**Kick-off: bench-top automated magnetic cell separator**

Hospital cell laboratories separate magnetically labelled cells by hand, which takes a skilled operator hours. They want a bench instrument that runs the separation unattended in a closed, sterile, single-use tubing set. We plan 150 instruments a year.

**The tubing set (given)**
- Eleven branches of soft tube, 4 mm outside with 0.5 mm walls, to be opened and shut from outside.
- One pump section, 3.2 mm bore and 5.6 mm outside.
- A pre-column and an iron-filled separation column, both 20 mm across and used upright. Tube lengths can follow our layout.

**Performance**
- At least 0.4 T across the separation column, applied or taken away within 10 s.
- Flow from 10 to 150 ml/min.
- Three hanging bags of 3 kg each, adjustable in height over at least 450 mm.
- A covered place for a bag of 200 x 100 x 30 mm.
- Protocols on an SD card that only service staff can change.

**Limits**
- Bench space 800 mm wide and 700 mm deep; 1,250 mm high with the hangers lowered.
- Mass up to 40 kg.
- 230 V, 180 W, through an IEC 60320 C14 inlet.

**Safety and environment**
- IEC 61010-1. Empty, it must stand a horizontal push of 20 % of its weight at its top.
- If power fails, every branch shuts and the field stays as it is.
- STOP cuts all drives even if the software hangs.
- A 100 ml spill of saline or blood must not reach live parts. Surfaces are wiped daily with disinfectant.

**Cost**
- Factory cost up to €9,000 each, and up to €40,000 for all tooling.

Processes and suppliers are open.

The designer's answer:

## What the tubing set and the bench demand

Nothing may touch the fluid, so valves and pump squeeze the tube from outside. The load cases are:

- 30 N on each bag hook.
- The tipping push: 0.2 x 35 kg x 9.81 = 69 N at the top.
- The magnet's pull on the iron-filled column, estimated at 95 N and still to be measured.

## Where the choices fall

| Question | Chosen | Rejected, and why |
|---|---|---|
| Field source | Permanent magnet on a slide | Electromagnet: 0.4 T over a 34 mm gap needs 10,800 ampere-turns. At 3 A/mm² and 0.3 m a turn that burns 170 W, nearly the whole supply, and a power cut drops the cells |
| Layout | Sloped deck with an upright tower | One deck: the columns stand upright, so magnet and column would still need a tower |
| Valves | Spring shuts, solenoid opens | Motor and cam: stays open when power fails |
| Bag height | Clamp slides on a pole, hook slides through the clamp | One stage: 450 mm of travel plus a 44 mm clamp on the 857 mm tower is 1,351 mm, over the limit |
| Base shell | Thermoformed | Injection moulded: a tool for a 700 mm wide shell would take the whole tooling budget |

An 8 mm floor plate carries everything. The tower frame and a steel deck plate stand on it, so the plastic shell carries neither valves nor pump.

Three arms of the floor plate, 40 mm wide, carry feet outside the housing: one on the left and two behind the tower. With hooks raised the push acts at 1,410 mm, so in plan every line between neighbouring feet must lie at least 0.2 x 1,410 = 282 mm from the centre of mass. Feet under the base alone would leave about 112 mm to the rear, with the magnet back, and about 230 mm to the left. The centre of mass lies an estimated 23 mm ahead of the tower's front face, or 14 mm with the magnet back. That leaves 320 - 23 = 297 mm to the front and 285 + 14 = 299 mm to the rear, and the oblique lines are no nearer than 299 mm. Half the weight on one tail foot loads its arm with 172 x 132/427 = 53 MPa.

The left arm passes through a notch in the shell's rim. The rear cover ends 1 mm above the floor plate, so that it slides off over the arms.

## Holding cells with a sliding magnet

Two N45 blocks, 80 x 40 x 20 mm, face each other in a steel yoke. Without leakage the gap sees 1.33/(1 + 34/40) = 0.72 T. The cheeks then carry 0.72 x 40/18 = 1.6 T at their thinnest, below the 2 T or so at which mild steel saturates. Leakage adds to that, so their flux has to be worked out together with the gap's field.

The blocks attract each other with 0.72² x 0.0032/(2μ₀) = 660 N. About the cheek's inner edge that loads its two M6 screws with 660 x 51/10 = 3.4 kN together, well under their preload of about 9 kN each in class 8.8.

The carriage runs on two 12 mm rods. The pull acts 55 mm above them and the yoke overhangs, so the four bushes share about 310 N. Friction of 0.15 adds 46 N to the 95 N. The drive gives 300 N. The Tr10 x 2 screw needs 141 x 2/(2π x 0.3) = 150 N mm, against 0.33 N m from the stepper at 300 rpm. Its thread rises 1 in 14, or 0.07, against a friction of at least 0.1 for greased bronze on steel, so it locks itself and needs no brake. Two 626 ball bearings take the thrust.

The shoes pass the housing's slot with 1.95 mm a side. A dowel centres the slide on the frame's web, which also carries the housing.

## Shutting eleven tubes

All eleven valves are the same cartridge. Its nut clamps the tower's 6 mm of metal as well as the deck's 5 mm. The jaw stops 0.8 mm from a hardened pin, which squeezes the two 0.5 mm walls by a fifth. It opens by 3 mm.

The spring's 1.64 N/mm gives 25 N shut and 30 N open. With 3 N of seal the coil must overcome 33 N; it is specified for 55 N warm, and for over 41 N when held.

Pull-in takes 3 A. With ten valves held (1.5 A), the pump (1.3 A) and electronics, the sum is 6.1 A. So the valves are pulled in one at a time and only while the magnet stands, and a 24 V, 6.3 A supply has 0.2 A to spare while the pump runs at its rated load, which has to be confirmed by measurement. A pump peak of 3.3 A during a pull-in would overload it, so the control limits the pump to 1.3 A for the 0.1 s of each pull-in.

## Pumping from 10 to 150 ml/min

Four acetal rollers leave 2.0 mm for a tube with 2.4 mm of wall. One turn moves 2π x 23.2 x 8.04 = 1.17 ml, less what the rollers displace, so about 1 ml. At 200 rpm that is 200 ml/min.

The gearmotor gives 1 N m continuously and 2.5 N m at its peak. The tube's torque has to be measured. The rotor's middle lies 23 mm from the gearhead's face, inside the 25 mm at which its bearings take 180 N.

## Hanging 3 kg without a knob

Each clamp holds two tilted spring-steel latches. On the pole the biting edges lie 1.43 mm apart in height and the load acts 11.6 mm out, so it locks from a friction of 1.43/(2 x 11.6) = 0.06. A button frees the pole and a trigger frees the hook. In the 6 mm hook rod the bag causes 30 x 46.5/21.2 = 66 MPa.

## Keeping spills off 230 V

- O-rings seal the valves and the pump, foam the panel, magnet housing and liquid sensor, and a sealant bead the tower's foot.
- The hooks run down into closed tubes.
- A roof covers the inlet's terminals.

## Making 150 a year

| Pieces | Material | Process and what it asks |
|---|---|---|
| Floor plate, tower frame | 5052-H32 | Laser; the floor plate tapped, the frame bent |
| Tower shell, top, rear cover | 5052-H32 | Laser; shell and cover rolled, so one radius; top welded on |
| Deck plate, hatches, inlet bracket | Galvanised steel DX51D | Laser; deck plate and bracket bent |
| Base shell | ABS V0, 10 mm sheet | Thermoformed: 1° draft, seats routed to a wall measured from the outer face |
| Magnet housing | ABS | Moulded: 0.5 to 1° draft, 2.5 mm walls |
| Yoke, pole shoes | S235 | Milled, nickel-plated |
| Slide blocks, carriage, pump housing | 6061-T6 | Milled, fitted seats from one set-up |
| Valve heads; plungers | 6061-T6; stainless 303 | Turned, slots milled |
| Column clip, pre-column holder | PA12 | Nylon powder, no tool |
| Poles; hooks | Stainless 303; 304 | Turned and ground; bent |
| Hanger clamps; latches | Acetal; stainless 301 | Milled; laser, holes reamed |

Motors, solenoids, magnets, supply, display, rods, bearings and O-rings are bought.

## Leads, assembly and service

One loom climbs the frame's front left corner; another runs under the deck. The mains cord is sheathed and clipped near both ends.

1. Fit feet, inlet and earth studs to the floor plate.
2. Build the base shell with panel, valves and pump, and lower it on.
3. Build the tower. The yoke is magnetised complete and joins the slide last.
4. Lower the tower through the deck, bolt it from below and seal its foot.
5. Close the hatches and rear cover, then slide the hanger clamps onto their poles.

Six screws free the rear cover. Supply and driver board come out downward on two hatches, with 200 mm of spare lead. The instrument must be laid down for that.

## Check against the brief

| Target | Verdict |
|---|---|
| Tubing set | Eleven valves, the pump's 6 mm way and the clips fit the given diameters. The column's length isn't given: the housing's forks take a 57 mm body with 6 mm necks, which the buyer must confirm. Leak-tightness to be tested. The valve heads' slots are 3 mm high and flatten the 4 mm tube, which costs some flow |
| 0.4 T | To be tested; 0.72 T before leakage. The field left after withdrawal also needs measuring |
| Field on or off in 10 s | To be tested: the travel takes 7 s (70 mm at 10 mm/s), but the field left is not yet known |
| 10 to 150 ml/min | To be tested; 200 by calculation, and 10 takes a steady 10 rpm |
| 3 x 3 kg | Latch grip on wet rods to be tested |
| 450 mm adjustment | Missed: the hooks travel 196 + 304 = 500 mm, but at the bottom they are about 20 mm over the tower's top, where a bag has no room to hang. Before release the hooks must reach far enough past the tower's sides for bags to hang beside it, not behind it over vents and mains inlet. The reach adds to the rod's 66 MPa and to the tipping load of full bags |
| Covered bag | Met: 229 mm long, 114 mm between the hinges, 44 mm deep |
| SD card | Met: behind a plate with two screws |
| 800 x 700 mm | Met: 769 x 690 mm over the floor plate's arms |
| 1,250 mm lowered | Met: 1,103 mm |
| 40 kg | Met: 35 kg |
| 180 W | To be tested: 24 x 6.1/0.85 = 172 W |
| 20 % push | Not shown with hooks raised: the estimated centre of mass lies at least 297 mm from every line between neighbouring feet, and 297/1,410 = 21 % leaves only 15 mm for the estimate's error. Its place must be measured before release, and the feet moved outward if it falls short. Lowered it is 297/1,103 = 27 % |
| Power failure | To be tested with the tubes' tightness: springs shut the valves, the screw holds the magnet |
| STOP | To be tested: its loop drops the 24 V relay without software |
| Spill, other IEC 61010-1 tests | To be tested, with the spill also over the 1 mm gaps above the floor plate's arms |
| Disinfectant | To be tested; the acrylic door and pane may craze, and stainless 303 may pit |
| €9,000 and €40,000 | Not costed; pieces and tools need quotes before release. Thermoforming, laser-cut sheet and printed clips serve both |

The model doesn't have the hooks' longer reach yet: the rod, its latch and the bags' places beside the tower have to be worked out first. Another weak spot is the formed shell, estimated at only 1.8 mm in its rear corner: a forming trial has to settle whether it needs thicker sheet or a rounder corner.

design.py (build123d, millimetres) builds the pieces and their assembly, and ends with product, the parts list, where each made piece names the folder of its shop programs. Its other words: bodies: what moves as one, the first standing still; joins: how the copies of a body hold; joints: a tree, each at 0 in the pose drawn; holds_by: the pair that keeps a setting, or hand, or load; stops: copies that meet at the end of a range; couples: gears, screws, belts and cables; springs: their two ends; cables: drawn only; order: each copy with the way it comes from, and how far; show: about six seconds of the product at work; in_place: wound, tied or threaded where it sits; carries: the load of its use; yearly: how many are made in a year; spec: the ratings, loads, sizes and flows of such a product; drives: what moves each axis; tools: tool points with their payload; unit: two parts of one bought reducer or screw. Part 1 of 4:

FILE: design.py
"""Bench-top magnetic cell separator: a sloped deck with pump and six pinch valves, and a tower with five valves, a sliding magnet and three bag hangers."""
import functools
import math

from build123d import *

# x runs from the front to the rear, 0 at the tower's front face; y is 0 in the tower's middle; the keypad is on the -y side.


def sin(a):
    return math.sin(math.radians(a))


def cos(a):
    return math.cos(math.radians(a))


def tan(a):
    return math.tan(math.radians(a))


# ---- Base. Places on the deck are (u, y): u runs up the slope from the tower's foot.
SLOPE, DECK_Z, RIM_Z = 18, 205, 15
BASE_Y, BASE_FRONT, BASE_REAR, HALF_REAR = -109, -385, 128, 327
BOW_R, SPLAY, DRAFT, CORNER_R, EDGE_R = 1400, 3, 1, 40, 8
SHELL_SHEET, WALL, INNER_R = 10, 5.7, 3  # the formed wall is a mean: on the deck it runs from 8 at the front to 3 at the rear
RIM_WALL, LAND, LAND_PLAY, LAND_R = 3.8, 3, 4, 6.5  # so every seat is routed to a wall measured from the outer face: the rim, and the land over the deck plate
FLOOR_T, FLOOR_GAP, TAIL_HALF = 8, 0.6, 110
FLOOR_Z = RIM_Z + FLOOR_T
REAR_NOTCH = (226, 60, 4)  # width, top and corners of the way from the base into the rear cover
TOWER_HOLE, HOLE_R = (112, 188), 7  # the deck's upright opening inside the tower, from its face on; it clears the frame by 2
FOOT, FEET = (38, 8), [(98, -404), (0, 290), (-320, -409), (-320, 191)]  # diameter and thread; places: the second is on an arm of the floor plate, left of the base
TAIL_FOOT, TAIL_FEET = (25, 6), [(285, side * 140) for side in (-1, 1)]  # on two more arms, against tipping rearward
ARM_W, ARM_GAP, ARMS = 40, 1, [((200, -113), TAIL_FEET[0]), ((200, 113), TAIL_FEET[1]), ((0, 240), FEET[1])]  # width; gap to base shell and rear cover; middles and outer ends
BOSS, BOSS_XS = (20, 30, 20), (50, -50, -270)  # bonded screw blocks
RIM_SEAT = FLOOR_T + BOSS[2]  # the ledge at its end sets the blocks' height
SUPPLY_HATCH, SUPPLY_HATCH_AT, DRIVER_HATCH = (354, 250), (-85, -240), (164, 180)  # service openings in the floor
HATCH_LAP, HATCH_R = 14, 10
AIR_SLOT, AIR_SLOTS, AIR_PITCH, AIR_AT = (70, 5), 14, 12, (-90, -260)  # air inlets
SHEET, BEND_R = 2, 2  # deck plate and hatches
HATCH_Z, DECK_GRIP = RIM_Z - SHEET, LAND + SHEET
HAT_U, HAT_Y, HAT_FOOT, WING = (-230, -30), (-25, 180), 26, (-128, -43, -134)
HAT_SCREW_YS, HAT_WINDOW = (0, 155), (160, 50, 115)
SIDE_X, SIDE_Z, SIDE_PLATE, SIDE_T, SIDE_R, SIDE_PITCH, SEAM = -178, 108, (155, 42), 2.5, 1.5, 139, 0.5
SIDE_REBATE = (SIDE_PLATE[0] + 2 * SEAM, SIDE_PLATE[1] + 2 * SEAM)
CARD_T, CARD_FRAME, CARD_SHELF, CARD_WAY, CARD_WAY_Y = 4, (155, 21, 26), 58, (70, 20, 3.5), -3
CARD_BOARD, CARD_SOCKET, CARD_HOLES, CARD_HOLES_Z, CARD_POST = (44, 50), (28, 3, 29), (36, 24), -34, 20  # the socket takes an SD card, 24 x 32 x 2.1

# ---- Bag compartment
BAG_AT, BAG_HOLE, BAG_R, LID_CUT, LID_T = (-267, -116), (232, 132), 3.5, 48, 4
LID_TAIL_GAP, LID_AXIS = 2.5, (18, 11)  # the hinge lies so far before the opening's rear edge and below the deck; the open lid stops short of the pump
TRAY_MOUTH, TRAY_SHIFT, TRAY_DEPTH, TRAY_FLANGE = (234, 136), 7, 44, (256, 152)
TRAY_WALL, TRAY_DRAFT, TRAY_R = 2.4, 3, 8
KNUCKLE_T, KNUCKLE_L, KNUCKLE_R, KNUCKLE_BORE = 8, 30, 5, 2.97

# ---- Control panel. Places on it are from its middle.
PANEL_AT, PANEL, PANEL_T, FOIL_T, EMBOSS = (-130, -305), (273, 200), 4, 0.254, 0.8  # 0.010 inch film
PANEL_HOLE, PANEL_STUD_SPAN = (242, 174), (257, 184)
PANEL_STUDS = [(PANEL_STUD_SPAN[0] * (i / 3 - 0.5), PANEL_STUD_SPAN[1] * (j / 2 - 0.5)) for i in range(4) for j in range(3) if i in (0, 3) or j != 1]
GASKET_INSET, GASKET_R, GASKET, GASKET_GROOVE = 3, 3, (3.2, 1.5), (4, 1)  # its middle line's distance from the panel's edge and its corners; widths and heights: squeezed by a third
WINDOW_U, WINDOW, WINDOW_R, WINDOW_LAP, PANE_T = 62.5, (85, 136), 2, 2, 2
KEY_D, ENTER_D, RUN_KEY = 15, 27, (19, 24)
NUMBER_KEYS = [(-91.5 + 19 * i, 65 - 23 * j) for i in range(4) for j in range(3)]
UNDO_AT, ENTER_AT, RUN_AT, STOP_AT = (-52.5, -61), (-90.5, -61), (4, 45), (4, -45)
KEYS = [*NUMBER_KEYS, UNDO_AT, ENTER_AT, RUN_AT, STOP_AT]
LAMPS, LAMP_D = [(-15, y) for y in (63, 17, -17, -63)], 4
PANEL_EARTH = (116, 0)  # a stud on a patch that is left bare
KEY_HOLE_D, LAMP_HOLE = 11, LAMP_D + 0.2
DISPLAY, DISPLAY_HOLES, DISPLAY_DROP = (102, 170), (94, 162), 12
CPU_U, CPU, CPU_DROP, PCB_T = -53, (126, 166), 8, 1.6
CPU_HOLES = [(-110, 77), (-110, -77), (-110, 0), (-15, 77), (-15, -77), (-15, 0)]
CPU_PLUGS = {"link": (-46, -2), "display": (2, 0), "card": (-84, -2), "logic": (-30, -32)}  # on the board's underside

# ---- Tower
TOWER_X, TOWER_R, TOWER_TOP, SKIN, COVER_T, TOP_T, TOP_R = 80, 130, 857, 2, 1.5, 6, 3
NOSE_R, NOSE_FLAT, SEAM_ANGLE, SEAM_GAP = 6, 3, 70, 0.4
EDGE_BREAK = 0.3  # the radius on the open edges of shell and rear cover, which are too long for the tumbler: their flat blanks are brushed
COVER_SCREW_ANGLE, COVER_SCREW_ZS = 61, (440, 842)
VENTS, VENT_PITCH, VENT, VENT_Z = 23, 3.7, (36, 3), 823
STRIP_T, STRIP_ANGLES, STRIP_Z = 5, (54, 78), 270
LUG_ANGLE, LUG_Z, LUG_T, LUG_W, LUG_FOOT = 30, 48, 5, 14, 32
FRAME_T, FRAME_HALF, FRAME_TOP, FRAME_DEEP, FRAME_SLIM, FRAME_WAIST = 4, 90, 835, 105, 55, (330, 400)
FRAME_FOOT, FRAME_SCREWS = (18, 56), [(x, y) for x in (34, 90) for y in (-68, 68)]
LOOM_WINDOW = (144, 50, 110)
INLET, INLET_Z, INLET_X, INLET_CAN = (66, 40, 8), 44, 200, (46, 26, 40)
HOOD_R, HOOD_PROUD = 20, 36  # the inlet's round nose
INLET_SCREW_Y, BRACKET_T, BRACKET_W, BRACKET_FOOT, DRIP_ROOF = 28, 2, 76, 36, (54, 52, 50)  # the roof's length, width and height over the floor plate
TOWER_GAP, SEALANT = 1.5, 4  # the tower's shell ends so far over the deck, and a bead closes the gap
COVER_GAP, COVER_SEAL = 1, (6, 1.5)  # the foam over the rear cover's edge is squeezed by a third
FACE_FOAM, PAD_H, HOUSING_PAD, SENSOR_PAD = 1.5, 1, 7, 6  # magnet housing and sensor stand on pads round their screws, and squeeze their gaskets by a third
LEAD_WAY = (8, 12, 2)  # passes a three-way plug
SENSOR_Z, SENSOR, SENSOR_PITCH = 808, (13, 30, 22), 20
HOLDER_Z, HOLDER, HOLDER_TIP, HOLDER_PITCH = 589, (38, 34, 34), 27, 22
COLUMN_D, PRECOLUMN_X, COLUMN_X = 20, -25, -32  # both columns of the tubing set are 20 across
CLIP_SEAT, CLIP_THROAT, CLIP_MOUTH, CLIP_LAND = COLUMN_D - 0.2, COLUMN_D - 1.2, COLUMN_D + 1, 4
FINGER_T, FINGER_ROOT, FINGER_SLIT, CLIP_POST = 1.7, -12, 1.7, 12  # the pre-column's clip

# ---- Magnet unit
MAGNET_Z, HOUSING, HOUSING_NOSE, HOUSING_SIDE, HOUSING_WALL = 346, (57, 136, 131), 110, 101, 2.5
SLOT_W, SLOT_FLOOR, FORK_PITCH = 24, 6, 60
FORK_ROOT_R = HOUSING_WALL / 2  # the forks run into the slot's walls with a fillet, which the column's clip clears by a chamfer
SADDLE_H, SADDLE_WRAP, SADDLE_EDGE, SADDLE_THROAT, LIP_T, LIP_L = 57, 7, 1, COLUMN_D - 0.8, 1, 7  # the separation column's clip
HOUSING_SCREWS = [(y, MAGNET_Z + z) for y in (-62, 62) for z in (-48.5, 48.5)]
# The slide and all that it carries
STROKE, LEAD, POLE_GAP = 70, 2, 34  # the shoes pass the housing's slot with 2 a side
MAGNET, MAGNET_PITCH, SHOE_T, SHOE_BEVEL, YOKE_T, REBATE = (40, 20, 80), 60, 4, 2.5, 20, 2
YOKE_HALF = POLE_GAP / 2 + SHOE_T + MAGNET[1] - REBATE + YOKE_T
YOKE_X, YOKE_PLAY, CHEEK_PITCH, YOKE_PITCH = 19, 3, 54, 50
CHEEK_L = YOKE_X - COLUMN_X + MAGNET[0] / 2
CARRIAGE, CROSSBAR, FORK_HALF = (64, 120, 30), 22, 30
SLIDE_Z = MAGNET_Z - MAGNET[2] / 2 - CARRIAGE[2] / 2
AXIS_H, BED_T, BED_HALF, BED_EAR = 32, 6, 60, 82
BED_Z = SLIDE_Z - AXIS_H
ROD_D, ROD_Y, ROD_L, BUSH = 12, 45, 156, (14, 15)
BLOCK_T, BLOCK_HALF, BLOCK_TOP, BUFFER_H = 8, 57, 13, 3
FRONT_X, SET_BACK = SKIN + FRAME_T, 0.5  # the front block lies on the frame's web, which carries the housing too; the bed stands back from it
CARRIAGE_X = FRONT_X + BLOCK_T + BUFFER_H
REAR_X = CARRIAGE_X + CARRIAGE[0] + STROKE + BUFFER_H
THRUST_X, THRUST_HALF, SHOULDER, RETAINER_T, RETAINER_PITCH = 110, 24, 2, 3, 30
B626, RING_CLEAR, FLOAT = (6, 10.2, 19, 6), 15, 0.5  # bore, inner ring, outside, width; the front bearing floats in its seat
NUT_FLANGE, NUT_BODY, NUT_SINK, NUT_PCD = (26, 4), 14, 8.5, 20
NEMA23, NEMA23_PITCH, NEMA23_PILOT, STEPPER_L = 56.4, 47.14, 38.1, 41  # NEMA 23 face
COUPLING_X, COUPLING, SCREW_END = 132, (19, 22), 9
COUPLING_SCREWS, SHAFT_FLATS = (4, 18), (2, 2.65)
COUPLING_RELIEF = (7, 6)  # bore and length of its slit middle, which touches neither shaft
BLOCK_FEET = [(FRONT_X + BLOCK_T / 2, 28, 45), (THRUST_X + 7, 17, 8), (REAR_X + BLOCK_T / 2, 38, 50)]  # x, and y of screws and dowels
BLOCK_DOWEL, YOKE_DOWEL, YOKE_DOWEL_PITCH = (4, 12), (5, 16), 70
DOWEL_SLOT = (6, BLOCK_DOWEL[0] + 0.04)  # each block's right dowel places it in a reamed hole of the bed; the left one stands in a slot, and only keeps it square
WEB_DOWEL, WEB_DOWEL_DROP, WEB_SLOT = (6, 10), 21, (9, 6.1)  # centres the slide on the housing, in an upright slot of the web
FRONT_BUFFER, REAR_BUFFER = (24, 0), (35, 9)
LEDGE, LEDGE_X, LEDGE_L, LEDGE_PITCH, BED_PITCH = (20, 16), 70, 60, 46, 28
BED_SCREW_Y = FRAME_HALF - FRAME_T - 13
FLAG_X, FLAG_Y, FLAG_PITCH, BARRIER_PITCH = 30, -47, 10, 19

# ---- Pinch valves: z runs out of the panel, the tube lies along x and enters from -y
VALVE_D, VALVE_H, COLLAR, BUTTON_D, BUTTON_T = 25, 29, (29, 26, 5), 19.6, 4
TUBE_SLOT, SLOT_PAST, ANVIL_Z, ANVIL_D = (10.5, 13.5), 2.5, 15.8, 3
LIFT, PINCH, JAW_W, GRIP = 3, 0.8, 1.5, 6  # PINCH squeezes both 0.5 walls of a 4 mm tube by a fifth
SHANK_D, SHANK_END, SHANK_PITCH, SHANK_THREAD, PANEL_NUT = 20, -17.5, 1, 14.5, (24, 3)  # M20 x 1; its nut clamps any panel from 4 to 8 thick
BORE_D, BORE_FLOOR, NECK_D, NECK_END, SPRING_ROOM, STEM_D = 16, 5.2, 10, -3, 9.8, 7
PLUNGER_FOOT, PISTON_FOOT, STEM_END = 8.5, 1.8, -19
SPRING_SEAT, SPRING_D, SPRING_WIRE, SPRING_COILS, SPRING_FREE = -16, 9.4, 1, 9, 33
SHANK_HOLE, SHANK_FLAT = SHANK_D + 0.4, (9.2, -1.5)  # the flat's distance from the axis, and its upper end
SOLENOID, SOLENOID_FACE, COIL_SOCKET, COIL_CAP = (42, 29), -11, (8, 4, 8), 3
CORE_NOSE, CORE_FLATS, CORE_D, ARMATURE_D, ARMATURE_FRONT = (26, 13), 24, 17, 16, -18
POLE_RIM, POLE_CONE, POLE_TIP = -35, 4.4, 6  # the core's pole is a cone of 45 degrees, on which the armature seats
TOWER_VALVES = [(35, 761, 10), (0, 730, 0), (-35, 761, 170), (40, 543, 220), (0, 516, 180)]  # y, z, turn of valves 1 to 5
DECK_VALVES = [(-115, 145, 0), (-90, 34, 180), (-125.5, 6, 180), (-188, 145, 180), (-193, 77, 180), (-198, 6, 0)]  # u, y, turn of valves 6 to 11

# ---- Pump: z runs out of the deck
PUMP_AT, PUMP, PUMP_H, DOOR_T, DOOR_LIP = (-84, -92), 82, 29, 11, 2
TRACK_D, PUMP_FLOOR, TUBE_U, TUBE_W, TUBE_FLOOR = 52, 14, 22.5, 6, 19  # for a pump tube 3.2 x 5.6, whose walls the rollers squeeze by a sixth
HINGE_IN, HINGE_Z, HINGE_KNUCKLES, HINGE_NOTCH = 4, 32.5, (17, 37), 27
REED_AT, REED, REED_TOP, LEAD_BUSH = (0, 32), (5, 17), 27.3, (12.7, 14.5, 10)  # the switch under the door's free edge; the bush passes its plug
PUMP_RING, PUMP_GROOVE = (78, 6), (2, 1.2)  # side and corners of the seal round the housing's foot, which is squeezed by a fifth
PUMP_PITCH, GEAR_D, GEAR_PCD, GEAR_PILOT, GEAR_SHAFT, GEAR_L = 66, 42, 35, (25, 2), 8, 105  # the rotor runs in the gearhead's own two ball bearings
SEAL, SEAL_SHOULDER, SEAL_WAY = (14, 4), (10, 1), 18
GEAR_HOLE = GEAR_D + 2
ROTOR_Z, ROTOR_D, ROTOR_H, ROTOR_FLANGE, ROTOR_HUB, ROTOR_BORE = 14.6, 46, 17, 3, 22, 6
ROLLERS, ROLLER_D, ROLLER_R, ROTOR_TURN = 4, 12, 18, 35

# ---- Bag hangers: z runs up from the tower's top, the hook points to -x
HANGERS = [(89, 97, 64, 0), (64, 0, 0, 0), (89, -97, -64, -127)]  # x, y, turn, and how far the hook is let down
POLE_BAR, POLE_BORE, POLE_PLAY, POLE_H, CAP = 18, 17.5, 0.04, 240, (21, 3)
POLE_D = POLE_BORE - POLE_PLAY  # ground from the bar, to suit its latch
SPIGOT, CAP_HOLE, CLAMP_PLAY, POLE_WASHER = (11, 5), 5.5, 0.1, (16, 8.4, 1.6)
CLAMP_R, CLAMP_TIP, CLAMP_TIP_R, CLAMP_H, CLAMP_FALL, CLAMP_SLOT, CLAMP_SPINE, CLAMP_EDGE = 16, 37, 8, 44, 4, (25, 34), 3, 1.5
HOOK_X, HOOK_D, HOOK_BEND, HOOK_TOP, HOOK_END = 17.5, 6, 10, 321, 0.8
HOOK_ANGLES, HOOK_LEGS = (140, 90), (33, 12)
HOOK_TAIL, HOOK_WASHER, WELL, WELL_GRIP = 36, (9, 3.2, 0.8), (11, 0.5, 305), 10  # the washer under the hook's tail stops it at the clamp
BUSH_THREAD, BUSH_RELIEF, BUSH_BOSS, BUSH_BORE = (14, 1), (12.6, 1.6), (16, 12), HOOK_WASHER[0] + 0.6  # M14 x 1
LATCH_T, HOOK_PLAY, LATCH_R, LATCH_W, HEEL_X, STEP_X, STEP_H, ROOF_SLOPE = 0.8, 0.07, 14.5, 14, 11.6, -28, 2.5, 5
RELEASE_D, RELEASE_GROOVE, RELEASE_FOOT, RELEASE_H, RELEASE_HEAD, RELEASE_TRAVEL = 8, (4, 1.3), 1.2, 12.7, (9.5, 2.5), 1.4  # the button in the clamp's tip, whose groove holds the pole latch's tail
TRIGGER, TRIGGER_X, TRIGGER_NOTCH = (7, 15), -18, (-31, 8)  # the hook latch's tail, from the hook's axis; floor and width of its notch in the clamp's nose
LATCH_SPRING, LATCH_COILS, LATCH_FREE = (8.5, 0.6), 3, 9.5
HOOK_DOWN, HOOK_UP, CLAMP_TRAVEL = 268, HOOK_TAIL, POLE_H - CLAMP_H

# ---- Electrics
SUPPLY_AT, SUPPLY, SUPPLY_HOLES = (35, -265), (97, 159, 38), (70, 120)
DRIVER_AT, DRIVER, DRIVER_HOLES, DRIVER_POST = (-123, 80), (150, 140), (140, 130), 14
DRIVER_PLUGS = {**{f"valve {k + 6}": (-66, y) for k, y in enumerate((50, -10, -30, 30, 10, -50))}, **{f"valve {k + 1}": (66, 52 - 11 * k) for k in range(5)},
                "sensor": (66, -5), "front end": (66, -19), "rear end": (66, -33), "stepper": (66, -49),
                "power": (44, -61), "pump": (22, -62), "door": (3, -62), "link": (-25, -61), "logic": (-52, -62)}
EARTH_AT, BOND_AT, PANEL_BOND_AT, COVER_EARTH = (142, 75), (142, -75), (-40, -400), (-24, 150)  # studs: the inlet's earth alone; supply and rear cover; panel; angle and height in the cover
FLOOR_STUDS = [EARTH_AT, BOND_AT, PANEL_BOND_AT]
LOOM_CLIP, LOOM_CLIP_X, LOOM_CLIP_ZS = 32, 26, (205, 340, 470, 660)
MAINS_D, MAINS_CLIP, CLIP_REACH, MAINS_POST = 6.5, (10, 1.2), 10, (4.2, 3, 20)  # the sheathed cord; width and band of its clips, and how far it lies from their screws
MAINS_CLIPS = [(104, -45), (SUPPLY_AT[0] + 35, -168)]  # on the floor plate by the inlet, and on the hatch by the supply's terminals
TERMINAL_STEP, TERMINAL_Z = (81, 14, 16), 23  # width, depth and floor of the supply's terminal strip; its wires' height
PLUG_PITCH, LOGIC_PITCH, DOOR_PITCH, TERMINAL_H = 2.5, 3.96, 2, 10  # two-way plugs: JST XH for the valves, VH for the processor's 5 V and PH for the door switch, so that none fits another's socket

# ---- Fits
TIGHT, LEAD_IN = 0.02, 0.4  # a hole that a pin or ring is pressed into is so much smaller; the chamfer at a seat's mouth
M6_HOLE, M6_SINK, DOWEL = 6.6, (11, 7), (6, 24)

UP, DOWN = (Align.CENTER, Align.CENTER, Align.MIN), (Align.CENTER, Align.CENTER, Align.MAX)
CUT, FLIP = Mode.SUBTRACT, Rot(180, 0, 0)
DECK = Plane((0, 0, DECK_Z), x_dir=(cos(SLOPE), 0, sin(SLOPE)), z_dir=(-sin(SLOPE), 0, cos(SLOPE)))
ENDWISE = Plane.YZ  # its z runs to the rear


def deck(u, y, w=0):
    return DECK.location * Pos(u, y, w)


def facing(point, way):
    return Plane(origin=point, z_dir=way).location


def wall_plane(side, x, z):
    """On the outside of the base's right (-1) or left (1) wall; z points out and x lies level."""
    y = BASE_Y + side * (HALF_REAR + (BASE_REAR - x) * tan(SPLAY) - (z - RIM_Z) * tan(DRAFT) / cos(SPLAY))
    return Plane((x, y, z), x_dir=(-side * cos(SPLAY), sin(SPLAY), 0), z_dir=(sin(SPLAY) * cos(DRAFT), side * cos(SPLAY) * cos(DRAFT), sin(DRAFT)))


def round_tower(angle, radius, z):
    """On the tower's round; z points out and x up."""
    return Plane((TOWER_X + radius * cos(angle), radius * sin(angle), z), x_dir=(0, 0, 1), z_dir=(cos(angle), sin(angle), 0))


def grid(size, at=(0, 0)):
    return [(at[0] + i * size[0] / 2, at[1] + j * size[1] / 2) for i in (-1, 1) for j in (-1, 1)]


def ring_of(count, radius, start=0):
    return [(radius * cos(start + 360 * k / count), radius * sin(start + 360 * k / count)) for k in range(count)]


def holes(places, d, depth, tip=False):
    """Holes from each place along its -z; a blind one may end in the drill's point."""
    with Locations(*places):
        Cylinder(d / 2, depth, align=DOWN, mode=CUT)
    if tip:
        with Locations(*places), Locations((0, 0, -depth)):
            Cone(0, d / 2, d / 2 / tan(59), align=DOWN, mode=CUT)


def tapped(places, d, depth):
    """Blind threads, with the tap drill three pitches deeper."""
    holes(places, d, depth)
    holes(places, d - PITCH[d], depth + 3 * PITCH[d], tip=True)


def lead_ins(places, d):
    with Locations(*places):
        Cone(d / 2 - 1, d / 2 + LEAD_IN, 1 + LEAD_IN, align=DOWN, mode=CUT)


def seats(places, d, depth):
    """Fitted holes, each with a lead-in."""
    holes(places, d, depth)
    lead_ins(places, d)


def dowel_seats(places, d, depth):
    """Blind reamed holes, with room under the pin."""
    holes(places, d, depth + 2, tip=True)
    lead_ins(places, d)


def countersunk(places, depth):
    """For ISO 10642 M4."""
    holes(places, 4.5, depth)
    with Locations(*places):
        Cone(0, 4.5, 4.5, align=DOWN, mode=CUT)


PITCH = {3: 0.5, 4: 0.7, 5: 0.8, 6: 1, 8: 1.25}


def half_section(*points):
    """A turned piece's (r, z) outline."""
    with BuildSketch(Plane.XZ) as section:
        Polygon(*points, align=None)
    return section.sketch


def bent(plane, thickness, radius, *points):
    """The section of a bent sheet, along its middle line."""
    with BuildSketch(plane) as section:
        with BuildLine():
            FilletPolyline(*points, radius=radius + thickness / 2)
        trace(line_width=thickness)
    return section.sketch


def frame_band(size, radius, width):
    """A band of this width along a rectangle with round corners."""
    with BuildSketch() as band:
        RectangleRounded(size[0] + width, size[1] + width, radius + width / 2)
        RectangleRounded(size[0] - width, size[1] - width, radius - width / 2, mode=CUT)
    return band.sketch


# ======== Base
SIDE = wall_plane(-1, SIDE_X, SIDE_Z).location * Rot(0, 0, SLOPE)
NOTCH_TOP = Plane((BASE_REAR, 0, REAR_NOTCH[1]), x_dir=DECK.x_dir, z_dir=-DECK.z_dir)
BOSSES = [Pos(wall_plane(side, x, RIM_Z).origin) * Rot(0, 0, -side * (90 + SPLAY)) * Pos(RIM_WALL + 0.1, 0, FLOOR_T) for side in (-1, 1) for x in BOSS_XS]
BOSS_HOLES = [place * Pos(BOSS[0] / 2, 0, 0) for place in BOSSES]
HAT_CORNERS = [DECK.from_local_coords((u, 0, -LAND - SHEET / 2)) for u in HAT_U]
HAT_SCREWS = [(corner.X + way * (HAT_FOOT - 9), y) for corner, way in zip(HAT_CORNERS, (-1, 1)) for y in HAT_SCREW_YS]
LUGS = [Pos(TOWER_X, 0, FLOOR_Z) * Rot(0, 0, a) * Pos(TOWER_R - SKIN - 0.2, 0, 0) for a in (-LUG_ANGLE, LUG_ANGLE)]
LUG_SCREWS = [place * Pos(7 - LUG_FOOT, 0, 0) for place in LUGS]
BRACKET_SCREWS = [(INLET_X - BRACKET_FOOT + 8, y) for y in (-33, 33)]
SUPPLY_HATCH_SCREWS = [(SUPPLY_HATCH_AT[0] + i * (SUPPLY_HATCH[0] + HATCH_LAP) / 2, SUPPLY_HATCH_AT[1] + j * (SUPPLY_HATCH[1] + HATCH_LAP) / 2) for i in (-1, 0, 1) for j in (-1, 1)]
DRIVER_HATCH_SCREWS = grid([side + HATCH_LAP for side in DRIVER_HATCH], DRIVER_AT)
HATCH_SCREWS = SUPPLY_HATCH_SCREWS + DRIVER_HATCH_SCREWS


def base_plan(inset):
    """The base's outline at its rim: bowed front, splayed sides, round corners."""
    run = BASE_REAR - BASE_FRONT
    with BuildSketch() as plan:
        with Locations((BASE_REAR, BASE_Y)):
            Polygon((0, -HALF_REAR), (0, HALF_REAR), (-run - 10, HALF_REAR + (run + 10) * tan(SPLAY)), (-run - 10, -HALF_REAR - (run + 10) * tan(SPLAY)), align=None)
        with Locations((BASE_FRONT + BOW_R, BASE_Y)):
            Circle(BOW_R, mode=Mode.INTERSECT)
        fillet(plan.vertices(), CORNER_R)
        if inset:
            offset(amount=-inset)
    return plan.sketch


@functools.cache
def base_body(inset, below=0):
    """The wedge, so far inside its outer face and so far below its rim."""
    with BuildPart() as body:
        extrude(Pos(0, 0, RIM_Z - below) * base_plan(inset - below * tan(DRAFT)), 300, taper=DRAFT)
        split(bisect_by=DECK.offset(-inset), keep=Keep.BOTTOM)
        fillet(body.faces().filter_by(DECK).sort_by(SortBy.AREA)[-1].edges(), INNER_R if inset else EDGE_R)
    return body.part


def deck_windows():
    with BuildSketch() as windows:
        with Locations(PANEL_AT):
            RectangleRounded(*PANEL_HOLE, HOLE_R)
        with Locations(BAG_AT):
            RectangleRounded(*BAG_HOLE, BAG_R)
        with Locations(PUMP_AT):
            Circle(GEAR_HOLE / 2)
        with Locations(*[(u, y) for u, y, _ in DECK_VALVES]):
            Circle(SHANK_HOLE / 2)
    return windows.sketch


PUMP_HOLES, REED_HOLE = grid((PUMP_PITCH, PUMP_PITCH), PUMP_AT), (PUMP_AT[0] + REED_AT[0], PUMP_AT[1] + REED_AT[1])
DECK_SCREW_HOLES = [*[(PANEL_AT[0] + u, PANEL_AT[1] + y) for u, y in PANEL_STUDS], *PUMP_HOLES]
SIDE_SCREWS, FLANGE_SHIFT = [(x, 0, 0) for x in (-SIDE_PITCH / 2, SIDE_PITCH / 2)], TRAY_SHIFT - 3


def land(us, ys, wall):
    """Middle, size and wall of the routed seat for what spans so far under the deck."""
    return (sum(us) / 2, sum(ys) / 2), (us[1] - us[0] + 2 * LAND_PLAY, ys[1] - ys[0] + 2 * LAND_PLAY), wall


TRAY_CORNERS = grid(TRAY_FLANGE, (BAG_AT[0] + FLANGE_SHIFT, BAG_AT[1]))[::3]
LANDS = {"deck plate": land(HAT_U, HAT_Y, LAND), "pump's wing": land(WING[:2], (WING[2], HAT_Y[0] + 2 * LAND_R), LAND), "bag tray": land(*zip(*TRAY_CORNERS), LID_T)}


def card_way():
    with BuildSketch() as way:
        with Locations((0, CARD_WAY_Y)):
            RectangleRounded(*CARD_WAY)
    return way.sketch


def make_base_shell():
    with BuildPart() as shell:
        add(base_body(0))
        add(base_body(WALL, 1), mode=CUT)
        extrude(Pos(0, 0, RIM_Z) * base_plan(RIM_WALL), RIM_SEAT, mode=CUT)
        extrude(deck(0, 0, 1) * deck_windows(), -WALL - 2, dir=DECK.z_dir, mode=CUT)
        holes([deck(u, y, 1) for u, y in DECK_SCREW_HOLES], 4.5, WALL + 2)
        holes([deck(*REED_HOLE, 1)], LEAD_BUSH[2], WALL + 2)
        for at, size, wall in LANDS.values():
            with BuildSketch(DECK.offset(-wall)):
                with Locations(at):
                    RectangleRounded(*size, LAND_R)
            extrude(amount=wall - SHELL_SHEET, mode=CUT)
        with BuildSketch(Plane.XY.offset(DECK_Z - SHELL_SHEET)):
            RectangleRounded(*TOWER_HOLE, HOLE_R, align=(Align.MIN, Align.CENTER))
        extrude(amount=TOWER_HOLE[0], mode=CUT)
        with BuildSketch(Plane(SIDE).offset(1)):
            RectangleRounded(*SIDE_REBATE, SIDE_R + SEAM)
        extrude(amount=-SIDE_T - 1, mode=CUT)
        with BuildSketch(Plane(SIDE)):
            add(card_way())
        extrude(amount=-WALL - 1, mode=CUT)
        holes([SIDE * Pos(p) for p in SIDE_SCREWS], 4.5, WALL + 1)
        with BuildSketch(Plane(NOTCH_TOP.origin, x_dir=(0, 1, 0), z_dir=NOTCH_TOP.x_dir)):
            RectangleRounded(*REAR_NOTCH, align=(Align.CENTER, Align.MAX))
        extrude(amount=30, both=True, mode=CUT)
        with Locations((*FEET[1], FLOOR_Z + ARM_GAP)):  # a notch in the rim over the floor plate's left arm
            Box(ARM_W + 2 * ARM_GAP, 150, 20, align=DOWN, mode=CUT)
    return shell.part


def make_floor_plate():
    with BuildPart() as plate:
        with BuildSketch():
            with Locations((TOWER_X, 0)):
                Circle(TOWER_R - SKIN - FLOOR_GAP)
                Rectangle(2 * TOWER_R, 2 * TAIL_HALF, mode=Mode.INTERSECT)
            add(base_plan(RIM_WALL + FLOOR_GAP))
            for middle, end in ARMS:
                SlotCenterPoint(middle, end, ARM_W)
            for size, at in ((SUPPLY_HATCH, SUPPLY_HATCH_AT), (DRIVER_HATCH, DRIVER_AT)):
                with Locations(at):
                    RectangleRounded(*size, HATCH_R, mode=CUT)
        extrude(amount=FLOOR_T)
        for d, places in ((FOOT[1], FEET), (TAIL_FOOT[1], TAIL_FEET), (M6_HOLE, FRAME_SCREWS), (5.5, HAT_SCREWS), (4.5, [p.position for p in BOSS_HOLES]),
                          (MAINS_POST[0], MAINS_CLIPS[:1]), (4, [*FLOOR_STUDS, *HATCH_SCREWS, *BRACKET_SCREWS, *[p.position for p in LUG_SCREWS]])):
            holes([(*tuple(p)[:2], FLOOR_T) for p in places], d, FLOOR_T)
    return plate.part


def hatch(opening, at, screws):
    with BuildPart() as plate:
        with BuildSketch():
            with Locations(at):
                RectangleRounded(*[side + 2 * HATCH_LAP for side in opening], HATCH_LAP / 2)
        extrude(amount=SHEET)
        holes([(*p, SHEET) for p in screws], 4.5, SHEET)
    return plate.part


def make_supply_hatch():  # comes out downward with the supply, and opens the way to panel, card drive and pump
    with BuildPart() as plate:
        add(hatch(SUPPLY_HATCH, SUPPLY_HATCH_AT, SUPPLY_HATCH_SCREWS))
        with BuildSketch():
            with Locations(AIR_AT), GridLocations(1, AIR_PITCH, 1, AIR_SLOTS):
                SlotOverall(*AIR_SLOT)
        extrude(amount=SHEET, mode=CUT)
        holes([(*p, SHEET) for p in grid(SUPPLY_HOLES, SUPPLY_AT)], 3.4, SHEET)
        holes([(*MAINS_CLIPS[1], SHEET)], MAINS_POST[0], SHEET)
    return plate.part


def make_driver_hatch():  # comes out downward with the driver board, and opens the way to the deck's solenoids
    with BuildPart() as plate:
        add(hatch(DRIVER_HATCH, DRIVER_AT, DRIVER_HATCH_SCREWS))
        holes([(*p, SHEET) for p in grid(DRIVER_HOLES, DRIVER_AT)], 4.2, SHEET)
    return plate.part


def make_shell_boss():  # bonded to the rim's routed face, against its ledge
    with BuildPart() as boss:
        Box(*BOSS, align=(Align.MIN, Align.CENTER, Align.MIN))
        holes([(BOSS[0] / 2, 0, BOSS[2])], 5, BOSS[2])
    return boss.part


def keyed_holes(places):
    """For the valves' shanks, whose flats set which way the tube's slot opens."""
    with BuildSketch(*[Plane(place) for place in places]) as openings:
        Circle(SHANK_HOLE / 2)
        with Locations((0, SHANK_FLAT[0] + 0.15)):
            Rectangle(SHANK_D, SHANK_D, align=(Align.CENTER, Align.MIN), mode=CUT)
    return openings.sketch


def make_deck_plate():  # stands on the floor plate and carries the deck's valves and the pump
    (front, rear), foot_z = HAT_CORNERS, FLOOR_Z + SHEET / 2
    with BuildPart() as plate:
        extrude(bent(Plane.XZ.offset(-HAT_Y[1]), SHEET, BEND_R, (front.X - HAT_FOOT, foot_z), (front.X, foot_z), (front.X, front.Z), (rear.X, rear.Z), (rear.X, foot_z), (rear.X + HAT_FOOT, foot_z)),
                HAT_Y[1] - HAT_Y[0], dir=(0, -1, 0))
        with BuildSketch(DECK.offset(-LAND)):
            with Locations((WING[0], WING[2])):
                RectangleRounded(WING[1] - WING[0], HAT_Y[0] - WING[2] + 20, 4, align=(Align.MIN, Align.MIN))
        extrude(amount=-SHEET)
        with BuildSketch(ENDWISE.offset(rear.X)):
            with Locations((sum(HAT_Y) / 2, HAT_WINDOW[1])):
                RectangleRounded(HAT_WINDOW[0], HAT_WINDOW[2] - HAT_WINDOW[1], 10, align=(Align.CENTER, Align.MIN))
        extrude(amount=SHEET, both=True, mode=CUT)
        extrude(keyed_holes(VALVES[len(TOWER_VALVES):]), 10, dir=-DECK.z_dir, mode=CUT)
        holes([deck(*PUMP_AT)], GEAR_HOLE, 10)
        holes([deck(*p) for p in PUMP_HOLES], 4.5, 10)
        holes([deck(*REED_HOLE)], LEAD_BUSH[0], 10)
        holes([(x, y, FLOOR_Z + SHEET) for x, y in HAT_SCREWS], 6.4, SHEET)
    return plate.part


def make_side_plate():  # lies flush in a rebate of the wall
    with BuildPart() as plate:
        with BuildSketch():
            RectangleRounded(*SIDE_PLATE, SIDE_R)
        extrude(amount=-SIDE_T)
        countersunk(SIDE_SCREWS, SIDE_T)
    return plate.part


CARD_POSTS = [facing((x, -CARD_FRAME[2] - CARD_T, z), (0, 1, 0)) for x, z in grid(CARD_HOLES, (0, CARD_HOLES_Z))]
CARD_Y, CARD_FRONT = CARD_POST - CARD_FRAME[2] - CARD_T, -CARD_T - 0.5  # the underside of the drive's board, and its front edge
CARD_HEADER = (0, CARD_Y + PCB_T, CARD_FRONT - CARD_BOARD[1] + 5)


def make_card_bracket():  # bonded behind the side wall, which the side plate's screws clamp at any thickness; its shelf carries the card drive
    width, above, below = CARD_FRAME
    with BuildPart() as bracket:
        extrude(bent(Plane.YZ, CARD_T, CARD_T, (above, -CARD_T / 2), (-below - CARD_T / 2, -CARD_T / 2), (-below - CARD_T / 2, -CARD_SHELF)), width / 2, both=True)
        extrude(card_way(), -CARD_T, mode=CUT)
        holes(SIDE_SCREWS, 4, CARD_T)
        holes([place * FLIP for place in CARD_POSTS], 4.2, CARD_T)
    return bracket.part


# ======== Bag compartment; z = 0 is the deck's face
LID_HINGE = (BAG_HOLE[0] / 2 - LID_AXIS[0], -LID_AXIS[1])
KNUCKLE_Y = BAG_HOLE[1] / 2 - 1 - KNUCKLE_T / 2
LID_STOP = LID_AXIS[0] - BAG_R + math.sqrt(BAG_R ** 2 - (BAG_R - SEAM) ** 2)
LID_SWING = round(2 * math.degrees(math.atan(LID_STOP / LID_AXIS[1])), 1)  # until the lid's face meets the opening's rear corners, 9 degrees past its balance


def tray_body(skin, flange):
    """The room inside the tray grown by skin, under a slab as large as flange."""
    with BuildPart() as body:
        with BuildSketch(Plane.XY.offset(-LID_T - skin)):
            with Locations((TRAY_SHIFT, 0)):
                grown = skin / cos(TRAY_DRAFT) - skin * tan(TRAY_DRAFT)
                RectangleRounded(TRAY_MOUTH[0] + 2 * grown, TRAY_MOUTH[1] + 2 * grown, TRAY_R + grown)
        extrude(amount=-TRAY_DEPTH, taper=TRAY_DRAFT)
        fillet(body.faces().sort_by(Axis.Z)[0].edges(), 4 + skin)
        with Locations((FLANGE_SHIFT, 0, -LID_T - skin)):
            Box(*flange, align=UP)
        if not skin:
            fillet(body.faces().filter_by(Plane.XY).sort_by(Axis.Z)[1].inner_wires()[0].edges(), TRAY_WALL + 0.5)
    return body.part


def make_bag_tray():
    with BuildPart() as tray:
        add(tray_body(TRAY_WALL, (*TRAY_FLANGE, TRAY_WALL)))
        add(tray_body(0, (TRAY_FLANGE[0] + 20, TRAY_FLANGE[1] + 20, 5)), mode=CUT)
        holes([facing((LID_HINGE[0], 100, LID_HINGE[1]), (0, 1, 0))], 3.2, 200)
    return tray.part


def make_bag_lid():  # the cut corner lets the tubes in and takes a finger
    front, rear, half = SEAM - BAG_HOLE[0] / 2, BAG_HOLE[0] / 2 - LID_TAIL_GAP, BAG_HOLE[1] / 2 - SEAM
    with BuildPart() as lid:
        with BuildSketch() as outline:
            Polygon((front, -half), (rear, -half), (rear, half), (front + LID_CUT, half), (front, half - LID_CUT), align=None)
            fillet(outline.vertices(), BAG_R - SEAM)
        extrude(amount=-LID_T)
    return lid.part


def make_lid_knuckle():
    drop = LID_AXIS[1] - LID_T
    with BuildPart() as knuckle:
        with BuildSketch() as outline:
            Polygon((10 - KNUCKLE_L, drop), (10 - KNUCKLE_L, drop - 3), (-KNUCKLE_R, -KNUCKLE_R), (KNUCKLE_R, -KNUCKLE_R), (10, drop - 3), (10, drop), align=None)
            fillet(outline.vertices().group_by(Axis.Y)[0], 4)
            Circle(KNUCKLE_BORE / 2, mode=CUT)
        extrude(amount=KNUCKLE_T / 2, both=True)
    return knuckle.part


# ======== Control panel; z = 0 is the deck's face
DISPLAY_POSTS = grid(DISPLAY_HOLES, (WINDOW_U, 0))
PANE_REBATE = [side + 2 * WINDOW_LAP for side in WINDOW]
GASKET_LINE = [side - 2 * GASKET_INSET for side in PANEL]


def make_panel_plate():
    with BuildPart() as plate:
        with BuildSketch():
            RectangleRounded(*PANEL, 2)
            with Locations((WINDOW_U, 0)):
                RectangleRounded(*WINDOW, WINDOW_R, mode=CUT)
            with Locations(*KEYS):
                Circle(KEY_HOLE_D / 2, mode=CUT)
        extrude(amount=PANEL_T)
        with BuildSketch(Plane.XY.offset(PANEL_T)):  # the pane's rebate
            with Locations((WINDOW_U, 0)):
                RectangleRounded(*PANE_REBATE, WINDOW_R)
        extrude(amount=-PANE_T, mode=CUT)
        holes([(*p, PANEL_T) for p in CPU_HOLES + DISPLAY_POSTS], 4.2, PANEL_T)
        holes([(*p, PANEL_T) for p in [*PANEL_STUDS, PANEL_EARTH]], 4, PANEL_T)
        holes([(*p, PANEL_T) for p in LAMPS], LAMP_HOLE, PANEL_T)
        extrude(frame_band(GASKET_LINE, GASKET_R, GASKET_GROOVE[0]), GASKET_GROOVE[1], mode=CUT)
    return plate.part


def make_panel_gasket():  # closed-cell foam in the plate's groove, outside the studs
    with BuildPart() as gasket:
        extrude(frame_band(GASKET_LINE, GASKET_R, GASKET[0]), GASKET[1])
    return gasket.part


def key_pads(shrink):
    """The sixteen embossed keys, standing on z = 0."""
    with BuildPart() as pads:
        with BuildSketch():
            with Locations(*NUMBER_KEYS, UNDO_AT):
                Circle(KEY_D / 2 - shrink)
            with Locations(ENTER_AT):
                Circle(ENTER_D / 2 - shrink)
            with Locations(RUN_AT, STOP_AT):
                RectangleRounded(RUN_KEY[0] - 2 * shrink, RUN_KEY[1] - 2 * shrink, 3 - shrink)
        extrude(amount=EMBOSS, taper=45)
    return pads.part


KEY_SHRINK = FOIL_T * tan(22.5)


def make_keypad_foil():  # its keys lie 0.3 over their switches, and add 1 to 2 N to their force
    with BuildPart() as foil:
        Box(PANEL[0] - 2, PANEL[1] - 2, FOIL_T, align=UP)
        with Locations((0, 0, FOIL_T)):
            add(key_pads(0))
        add(key_pads(KEY_SHRINK), mode=CUT)
        with BuildSketch():
            with Locations((WINDOW_U, 0)):
                RectangleRounded(*WINDOW, WINDOW_R)
            with Locations(*LAMPS):
                Circle(LAMP_HOLE / 2)
        extrude(amount=FOIL_T, mode=CUT)
    return foil.part


def make_window_pane():
    with BuildPart() as pane:
        with BuildSketch():
            RectangleRounded(*[side - 0.6 for side in PANE_REBATE], WINDOW_R)
        extrude(amount=PANE_T)
    return pane.part


def bare_board(size, screws):
    with BuildPart() as board:
        with BuildSketch():
            Rectangle(*size)
            with Locations(*screws):
                Circle(1.6, mode=CUT)
        extrude(amount=PCB_T)
    return board.part


def make_processor_board():
    return bare_board(CPU, [(u - CPU_U, y) for u, y in CPU_HOLES])


def make_driver_board():
    return bare_board(DRIVER, grid(DRIVER_HOLES))


# ======== Tower
NOSE_REACH = math.hypot(TOWER_R - NOSE_R, NOSE_FLAT)
NOSE_ANGLE = math.degrees(math.acos((NOSE_R - TOWER_X) / NOSE_REACH) - math.atan2(NOSE_FLAT, TOWER_R - NOSE_R))  # where the round ends
NOSE_Y = math.sqrt(NOSE_REACH ** 2 - (TOWER_X - NOSE_R) ** 2)
COVER_ANGLE = SEAM_ANGLE - SEAM_GAP
COVER_TOP = TOWER_TOP - TOP_T - COVER_GAP
YOKE_WINDOW = (2 * (YOKE_HALF + YOKE_PLAY), MAGNET[2] + 2 * YOKE_PLAY, 6)
HOOK_HOLES = [(x - HOOK_X * cos(turn), y - HOOK_X * sin(turn)) for x, y, turn, _ in HANGERS]
HOLDER_SCREWS = [(y, HOLDER_Z) for y in (-HOLDER_PITCH / 2, HOLDER_PITCH / 2)]
SENSOR_SCREWS = [(y, SENSOR_Z) for y in (-SENSOR_PITCH / 2, SENSOR_PITCH / 2)]
LEDGE_Z = BED_Z - BED_T
LEDGE_SCREWS = [(LEDGE_X + x, LEDGE_Z - LEDGE[1] / 2) for x in (-LEDGE_PITCH / 2, LEDGE_PITCH / 2)]


def on_round(radius, angle):
    return (TOWER_X + radius * cos(angle), radius * sin(angle))


def tower_line(inset):
    """The tower shell's plan from seam to seam: round sides, two small corners and the flat front."""
    radius, nose = TOWER_R - inset, NOSE_R - inset
    with BuildLine() as line:
        side = CenterArc((TOWER_X, 0), radius, SEAM_ANGLE, NOSE_ANGLE - SEAM_ANGLE)
        corner = CenterArc((NOSE_R, NOSE_Y), nose, NOSE_ANGLE, 180 - NOSE_ANGLE)
        Line(side @ 1, corner @ 0)
        mirror(about=Plane.XZ)
        Line((inset, NOSE_Y), (inset, -NOSE_Y))
    return line.wire()


def front_holes():
    """What passes through both the tower's front and its frame, seen from the rear."""
    with BuildSketch(ENDWISE) as openings:
        with Locations((0, MAGNET_Z)):
            RectangleRounded(*YOKE_WINDOW)
        for d, places in ((4.5, HOLDER_SCREWS + HOUSING_SCREWS), (4, SENSOR_SCREWS)):
            with Locations(*places):
                Circle(d / 2)
        with Locations((0, SENSOR_Z)):
            RectangleRounded(*LEAD_WAY)
    return openings.sketch


def wrapped(line, top, plane, thickness):
    """Sheet outside a line round the tower's axis, from top down to the line, where it lies above a plane; its edges are square to it, as the laser leaves them."""
    inside = Shell([Face.extrude(edge, (0, 0, top - edge.center().Z)) for edge in line.edges()])
    inside = Shell(inside.cut(plane * Solid.make_box(2000, 2000, 500, Plane((-1000, -1000, -500)))).faces())
    face = inside.faces()[0]
    spot = face.center()
    return Solid.thicken(inside, math.copysign(thickness, face.normal_at(spot).dot(Vector(spot.X - TOWER_X, spot.Y, 0))))


def tower_shell_as_cut():
    with BuildPart() as shell:
        add(wrapped(Pos(0, 0, DECK_Z - 10) * tower_line(SKIN), TOWER_TOP - TOP_T, DECK.offset(TOWER_GAP), SKIN))
        extrude(front_holes(), SKIN, dir=(1, 0, 0), mode=CUT)
        holes(VALVES[:len(TOWER_VALVES)], SHANK_HOLE, SKIN)
    return shell.part


def make_tower_shell():  # its top is welded and its foot lies in sealant: only the two seams lie open
    with BuildPart() as shell:
        add(tower_shell_as_cut())
        fillet(shell.edges().filter_by(Axis.Z).group_by(Axis.X)[-1], EDGE_BREAK)
    return shell.part


def tower_prism(inset):
    with BuildPart() as prism:
        with BuildSketch():
            with BuildLine():
                add(tower_line(inset))
                Line(on_round(TOWER_R - inset, SEAM_ANGLE), on_round(TOWER_R - inset, -SEAM_ANGLE))
            make_face()
        extrude(amount=TOWER_TOP, dir=(0, 0, 1))
    return prism.part


def make_tower_seal():  # a fillet of white sealant from seam to seam, between the tower and the deck
    foot, crest = (section(tower_prism(-reach), DECK.offset(high), mode=Mode.PRIVATE).face() for reach, high in ((SEALANT, 0), (0.4, SEALANT)))
    with BuildPart() as bead:
        loft([foot, crest], ruled=True)
        extrude(foot, EDGE_R, dir=(0, 0, -1))
        add(base_body(0), mode=CUT)
        add(tower_prism(0), mode=CUT)
        split(bisect_by=ENDWISE.offset(on_round(TOWER_R, SEAM_ANGLE + 1)[0]), keep=Keep.BOTTOM)
    return bead.part


def make_cover_seal():  # closed-cell foam under the top's rear edge
    with BuildPart() as seal:
        with BuildSketch():
            with BuildLine():
                CenterArc((TOWER_X, 0), TOWER_R - COVER_SEAL[0] / 2 - 0.2, -COVER_ANGLE, 2 * COVER_ANGLE)
            trace(line_width=COVER_SEAL[0])
        extrude(amount=COVER_SEAL[1], dir=(0, 0, -1))
    return seal.part


def make_tower_top():  # a cap over shell and rear cover
    with BuildPart() as top:
        with BuildSketch():
            with BuildLine():
                add(tower_line(0))
                CenterArc((TOWER_X, 0), TOWER_R, -SEAM_ANGLE, 2 * SEAM_ANGLE)
            make_face()
        extrude(amount=TOP_T, dir=(0, 0, -1))
        fillet(top.faces().sort_by(Axis.Z)[-1].edges(), TOP_R)
        seats([(x, y, 0) for x, y, _, _ in HANGERS], SPIGOT[0], TOP_T)
        holes([(x, y, 0) for x, y in HOOK_HOLES], BUSH_THREAD[0], TOP_T)
    return top.part


def cover_strip(side):  # welded behind the seam, for the cover's screws
    low, high = sorted(side * a for a in STRIP_ANGLES)
    with BuildPart() as strip:
        with BuildSketch(Plane.XY.offset(STRIP_Z)):
            with BuildLine():
                CenterArc((TOWER_X, 0), TOWER_R - SKIN - STRIP_T / 2, low, high - low)
            trace(line_width=STRIP_T)
        extrude(amount=COVER_TOP - COVER_GAP - STRIP_Z)
        holes([round_tower(side * COVER_SCREW_ANGLE, TOWER_R, z) for z in COVER_SCREW_ZS], 4, 8)
    return strip.part


def make_right_cover_strip():
    return cover_strip(-1)


def make_left_cover_strip():
    return cover_strip(1)

COVER_SCREWS = [round_tower(side * a, TOWER_R - SKIN + COVER_T, z).location for a, zs in ((COVER_SCREW_ANGLE, COVER_SCREW_ZS), (LUG_ANGLE, [LUG_Z])) for side in (-1, 1) for z in zs]
COVER_STUD = round_tower(COVER_EARTH[0], TOWER_R - SKIN + COVER_T, COVER_EARTH[1]).location * FLIP


def rear_cover_as_cut():
    arc = Edge.make_three_point_arc(*[(*on_round(TOWER_R - SKIN, a), FLOOR_Z + ARM_GAP) for a in (-COVER_ANGLE, 0, COVER_ANGLE)])  # it slides off over the floor plate's arms
    rear_wall = Plane((BASE_REAR + SEAM, 0, RIM_Z), z_dir=(cos(DRAFT), 0, sin(DRAFT)))
    with BuildPart() as cover:
        add(wrapped(arc, COVER_TOP, rear_wall, COVER_T))
        with BuildSketch(*[round_tower((k - (VENTS - 1) / 2) * VENT_PITCH, TOWER_R + 1, VENT_Z) for k in range(VENTS)]):
            SlotOverall(*VENT)
        extrude(amount=-SKIN - 2, mode=CUT)
        with BuildSketch():  # a notch over the inlet
            spread = math.degrees(math.asin((INLET[0] / 2 + 1) / (TOWER_R - SKIN)))
            Polygon((TOWER_X, 0), on_round(2 * TOWER_R, -spread), on_round(2 * TOWER_R, spread), align=None)
        extrude(amount=INLET_Z + INLET[1] / 2 + 1, dir=(0, 0, 1), mode=CUT)
        holes([place * Pos(0, 0, 1) for place in COVER_SCREWS], 4.5, SKIN + 2)
        holes([COVER_STUD * Pos(0, 0, -1) * FLIP], 4, SKIN + 2)  # for its earth stud
    return cover.part


def make_rear_cover():
    with BuildPart() as cover:
        add(rear_cover_as_cut())
        outside = cover.faces().sort_by(SortBy.AREA)[-1]
        vents = [wire for wire in outside.inner_wires() if wire.length > VENT[0]]
        fillet([edge for wire in (outside.outer_wire(), *vents) for edge in wire.edges()], EDGE_BREAK)
    return cover.part


def make_cover_lug():
    with BuildPart() as lug:
        extrude(bent(Plane.XZ, LUG_T, 1.25 * LUG_T, (-LUG_FOOT, LUG_T / 2), (-LUG_T / 2, LUG_T / 2), (-LUG_T / 2, LUG_Z - FLOOR_Z + 8)), LUG_W / 2, both=True)
        holes([(7 - LUG_FOOT, 0, LUG_T)], 4.5, LUG_T)
        holes([facing((0, 0, LUG_Z - FLOOR_Z), (1, 0, 0))], 4, LUG_T)
    return lug.part


def make_inlet_bracket():  # its roof keeps drips from the vents off the live terminals
    middle, web, (long, wide, high) = INLET_Z - FLOOR_Z, -BRACKET_T / 2, DRIP_ROOF
    shoulder = middle + INLET[1] / 2
    with BuildPart() as bracket:
        extrude(bent(Plane.XZ, BRACKET_T, BRACKET_T, (-BRACKET_FOOT, BRACKET_T / 2), (web, BRACKET_T / 2), (web, shoulder)), BRACKET_W / 2, both=True)
        extrude(bent(Plane.XZ, BRACKET_T, BRACKET_T, (web, shoulder), (web, high), (-long, high)), wide / 2, both=True)
        with BuildSketch(ENDWISE):
            with Locations((0, middle)):
                RectangleRounded(INLET_CAN[0] + 1, INLET_CAN[1] + 1, 2)
            with Locations((-INLET_SCREW_Y, middle), (INLET_SCREW_Y, middle)):
                Circle(1.7)
        extrude(amount=-BRACKET_T, mode=CUT)
        holes([(x - INLET_X, y, BRACKET_T) for x, y in BRACKET_SCREWS], 4.5, BRACKET_T)
    return bracket.part


def make_tower_frame():  # a channel from the floor plate to the tower's top
    web, flange, foot, knee = SKIN + FRAME_T / 2, FRAME_HALF - FRAME_T / 2, FLOOR_Z + FRAME_T / 2, FLOOR_Z + 3 * FRAME_T
    with BuildPart() as frame:
        extrude(bent(Plane.XY.offset(knee), FRAME_T, FRAME_T, (FRAME_DEEP, -flange), (web, -flange), (web, flange), (FRAME_DEEP, flange)), FRAME_TOP - knee, dir=(0, 0, 1))
        for side in (-1, 1):
            extrude(bent(ENDWISE.offset(FRAME_FOOT[0]), FRAME_T, FRAME_T, (side * flange, knee), (side * flange, foot), (side * FRAME_FOOT[1], foot)), FRAME_DEEP - FRAME_FOOT[0], dir=(1, 0, 0))
        with BuildSketch(Plane.XZ):
            Polygon((FRAME_DEEP, FRAME_WAIST[0]), (FRAME_DEEP, FRAME_TOP), (FRAME_SLIM, FRAME_TOP), (FRAME_SLIM, FRAME_WAIST[1]), align=None)
            with Locations(*LEDGE_SCREWS):
                Circle(2.75)
        extrude(amount=FRAME_HALF, both=True, mode=CUT)
        with BuildSketch(ENDWISE):
            with Locations((0, LOOM_WINDOW[1])):
                RectangleRounded(LOOM_WINDOW[0], LOOM_WINDOW[2] - LOOM_WINDOW[1], 10, align=(Align.CENTER, Align.MIN))
            with Locations((0, SLIDE_Z - WEB_DOWEL_DROP)):
                SlotOverall(*WEB_SLOT, rotation=90)
        extrude(amount=GRIP, mode=CUT)
        extrude(front_holes(), GRIP, dir=(1, 0, 0), mode=CUT)
        extrude(keyed_holes(VALVES[:len(TOWER_VALVES)]), GRIP, dir=(1, 0, 0), mode=CUT)
        countersunk([facing((GRIP, y, z), (1, 0, 0)) for y, z in HOUSING_SCREWS], FRAME_T)
        holes([(x, y, FLOOR_Z + FRAME_T) for x, y in FRAME_SCREWS], 8.7, FRAME_T)
    return frame.part


def housing_section(x, high, inset=0):
    """A rectangle with a facet at each corner."""
    top, side, half = high / 2 - inset, HOUSING_SIDE / 2 - 0.4 * inset, HOUSING[1] / 2 - inset + x * tan(DRAFT)  # the mould's draft
    corner = [(half, side), (half - (top - side), top)]
    with BuildSketch() as outline:
        Polygon(*corner, *[(-y, z) for y, z in corner[::-1]], *[(-y, -z) for y, z in corner], *[(y, -z) for y, z in corner[::-1]], align=None)
    return outline.sketch


def housing_body(inset):
    """The magnet housing's block: its top and bottom slope toward the nose, with a facet along each side."""
    deep, floor = HOUSING[0], -SLOT_FLOOR - SLOT_W / 2
    with BuildPart() as body:
        for x, high in ((-PAD_H, HOUSING[2]), (-deep, HOUSING_NOSE)):
            with BuildSketch(ENDWISE.offset(x)):
                add(housing_section(x, high, inset))
        loft(ruled=True)
        if inset:
            split(bisect_by=ENDWISE.offset(inset - deep))
        extrude(open_slot(floor, SLOT_W / 2 + inset, deep), amount=HOUSING[2], both=True, mode=CUT)
    return body.part


def open_slot(x, radius, length):
    """A round-ended slot that opens toward the front, with draft."""
    with BuildSketch() as slot:
        with BuildLine():
            end = CenterArc((x, 0), radius, DRAFT - 90, 180 - 2 * DRAFT)
            Polyline(end @ 1, end @ 1 + (end % 1) * length, end @ 0 - (end % 0) * length, end @ 0)
        make_face()
    return slot.sketch


def housing_skin():
    root, tip = -SLOT_FLOOR, COLUMN_X - 8
    with BuildPart() as forks:  # they guide the column's necks, and set its height and that of its clip
        with BuildSketch(ENDWISE.offset(root)):
            with GridLocations(1, FORK_PITCH, 1, 2):
                Rectangle(SLOT_W + 3, HOUSING_WALL)
        extrude(amount=tip - root, taper=DRAFT / 2)
        extrude(open_slot(COLUMN_X, 3, HOUSING[0]), amount=HOUSING[2], both=True, mode=CUT)
    with BuildPart() as skin:
        add(housing_body(0))
        fillet(skin.edges() - skin.faces().sort_by(Axis.X)[-1].edges(), 1.5)
        add(forks.part)
        fillet([edge for edge in skin.edges(Select.NEW) if edge.length > HOUSING_WALL], FORK_ROOT_R)
        with Locations(*[facing((0, y, z - MAGNET_Z), (-1, 0, 0)) for y, z in HOUSING_SCREWS]):
            Cylinder(HOUSING_PAD / 2, PAD_H, align=UP)
    return skin.part


def housing_room():
    with BuildPart() as room:
        add(housing_body(HOUSING_WALL))
        fillet(room.edges() - room.faces().sort_by(Axis.X)[-1].edges(), 0.7)
        with BuildSketch(ENDWISE):  # screw bosses
            for y, z in HOUSING_SCREWS:
                SlotCenterPoint((y + math.copysign(5, y), z - MAGNET_Z + math.copysign(2, z - MAGNET_Z)), (y, z - MAGNET_Z), 8)
        extrude(amount=-HOUSING[0], taper=-DRAFT / 2, mode=CUT)
        cored = HOUSING[0] - HOUSING_WALL - 10
        with Locations(*[facing((0, y, z - MAGNET_Z), (-1, 0, 0)) for y, z in HOUSING_SCREWS]):  # holes for the inserts, cored on to the nose
            Cylinder(2.5, 9, align=UP)
            with Locations((0, 0, 9)):
                Cone(2.5, 2.5 - cored * tan(DRAFT / 2), cored, align=UP)
    return room.part


def make_magnet_housing():
    with BuildPart() as housing:
        add(housing_skin())
        add(housing_room(), mode=CUT)
    return housing.part


def face_gasket(outline, window, screws, pad):
    """Closed-cell foam, stuck on the tower's face; x runs across and y up."""
    with BuildPart() as gasket:
        with BuildSketch() as blank:
            add(outline)
            fillet(blank.vertices(), 1.5)
            RectangleRounded(*window, mode=CUT)
            with Locations(*screws):
                Circle(pad / 2 + 0.1, mode=CUT)
        extrude(amount=-FACE_FOAM)
    return gasket.part
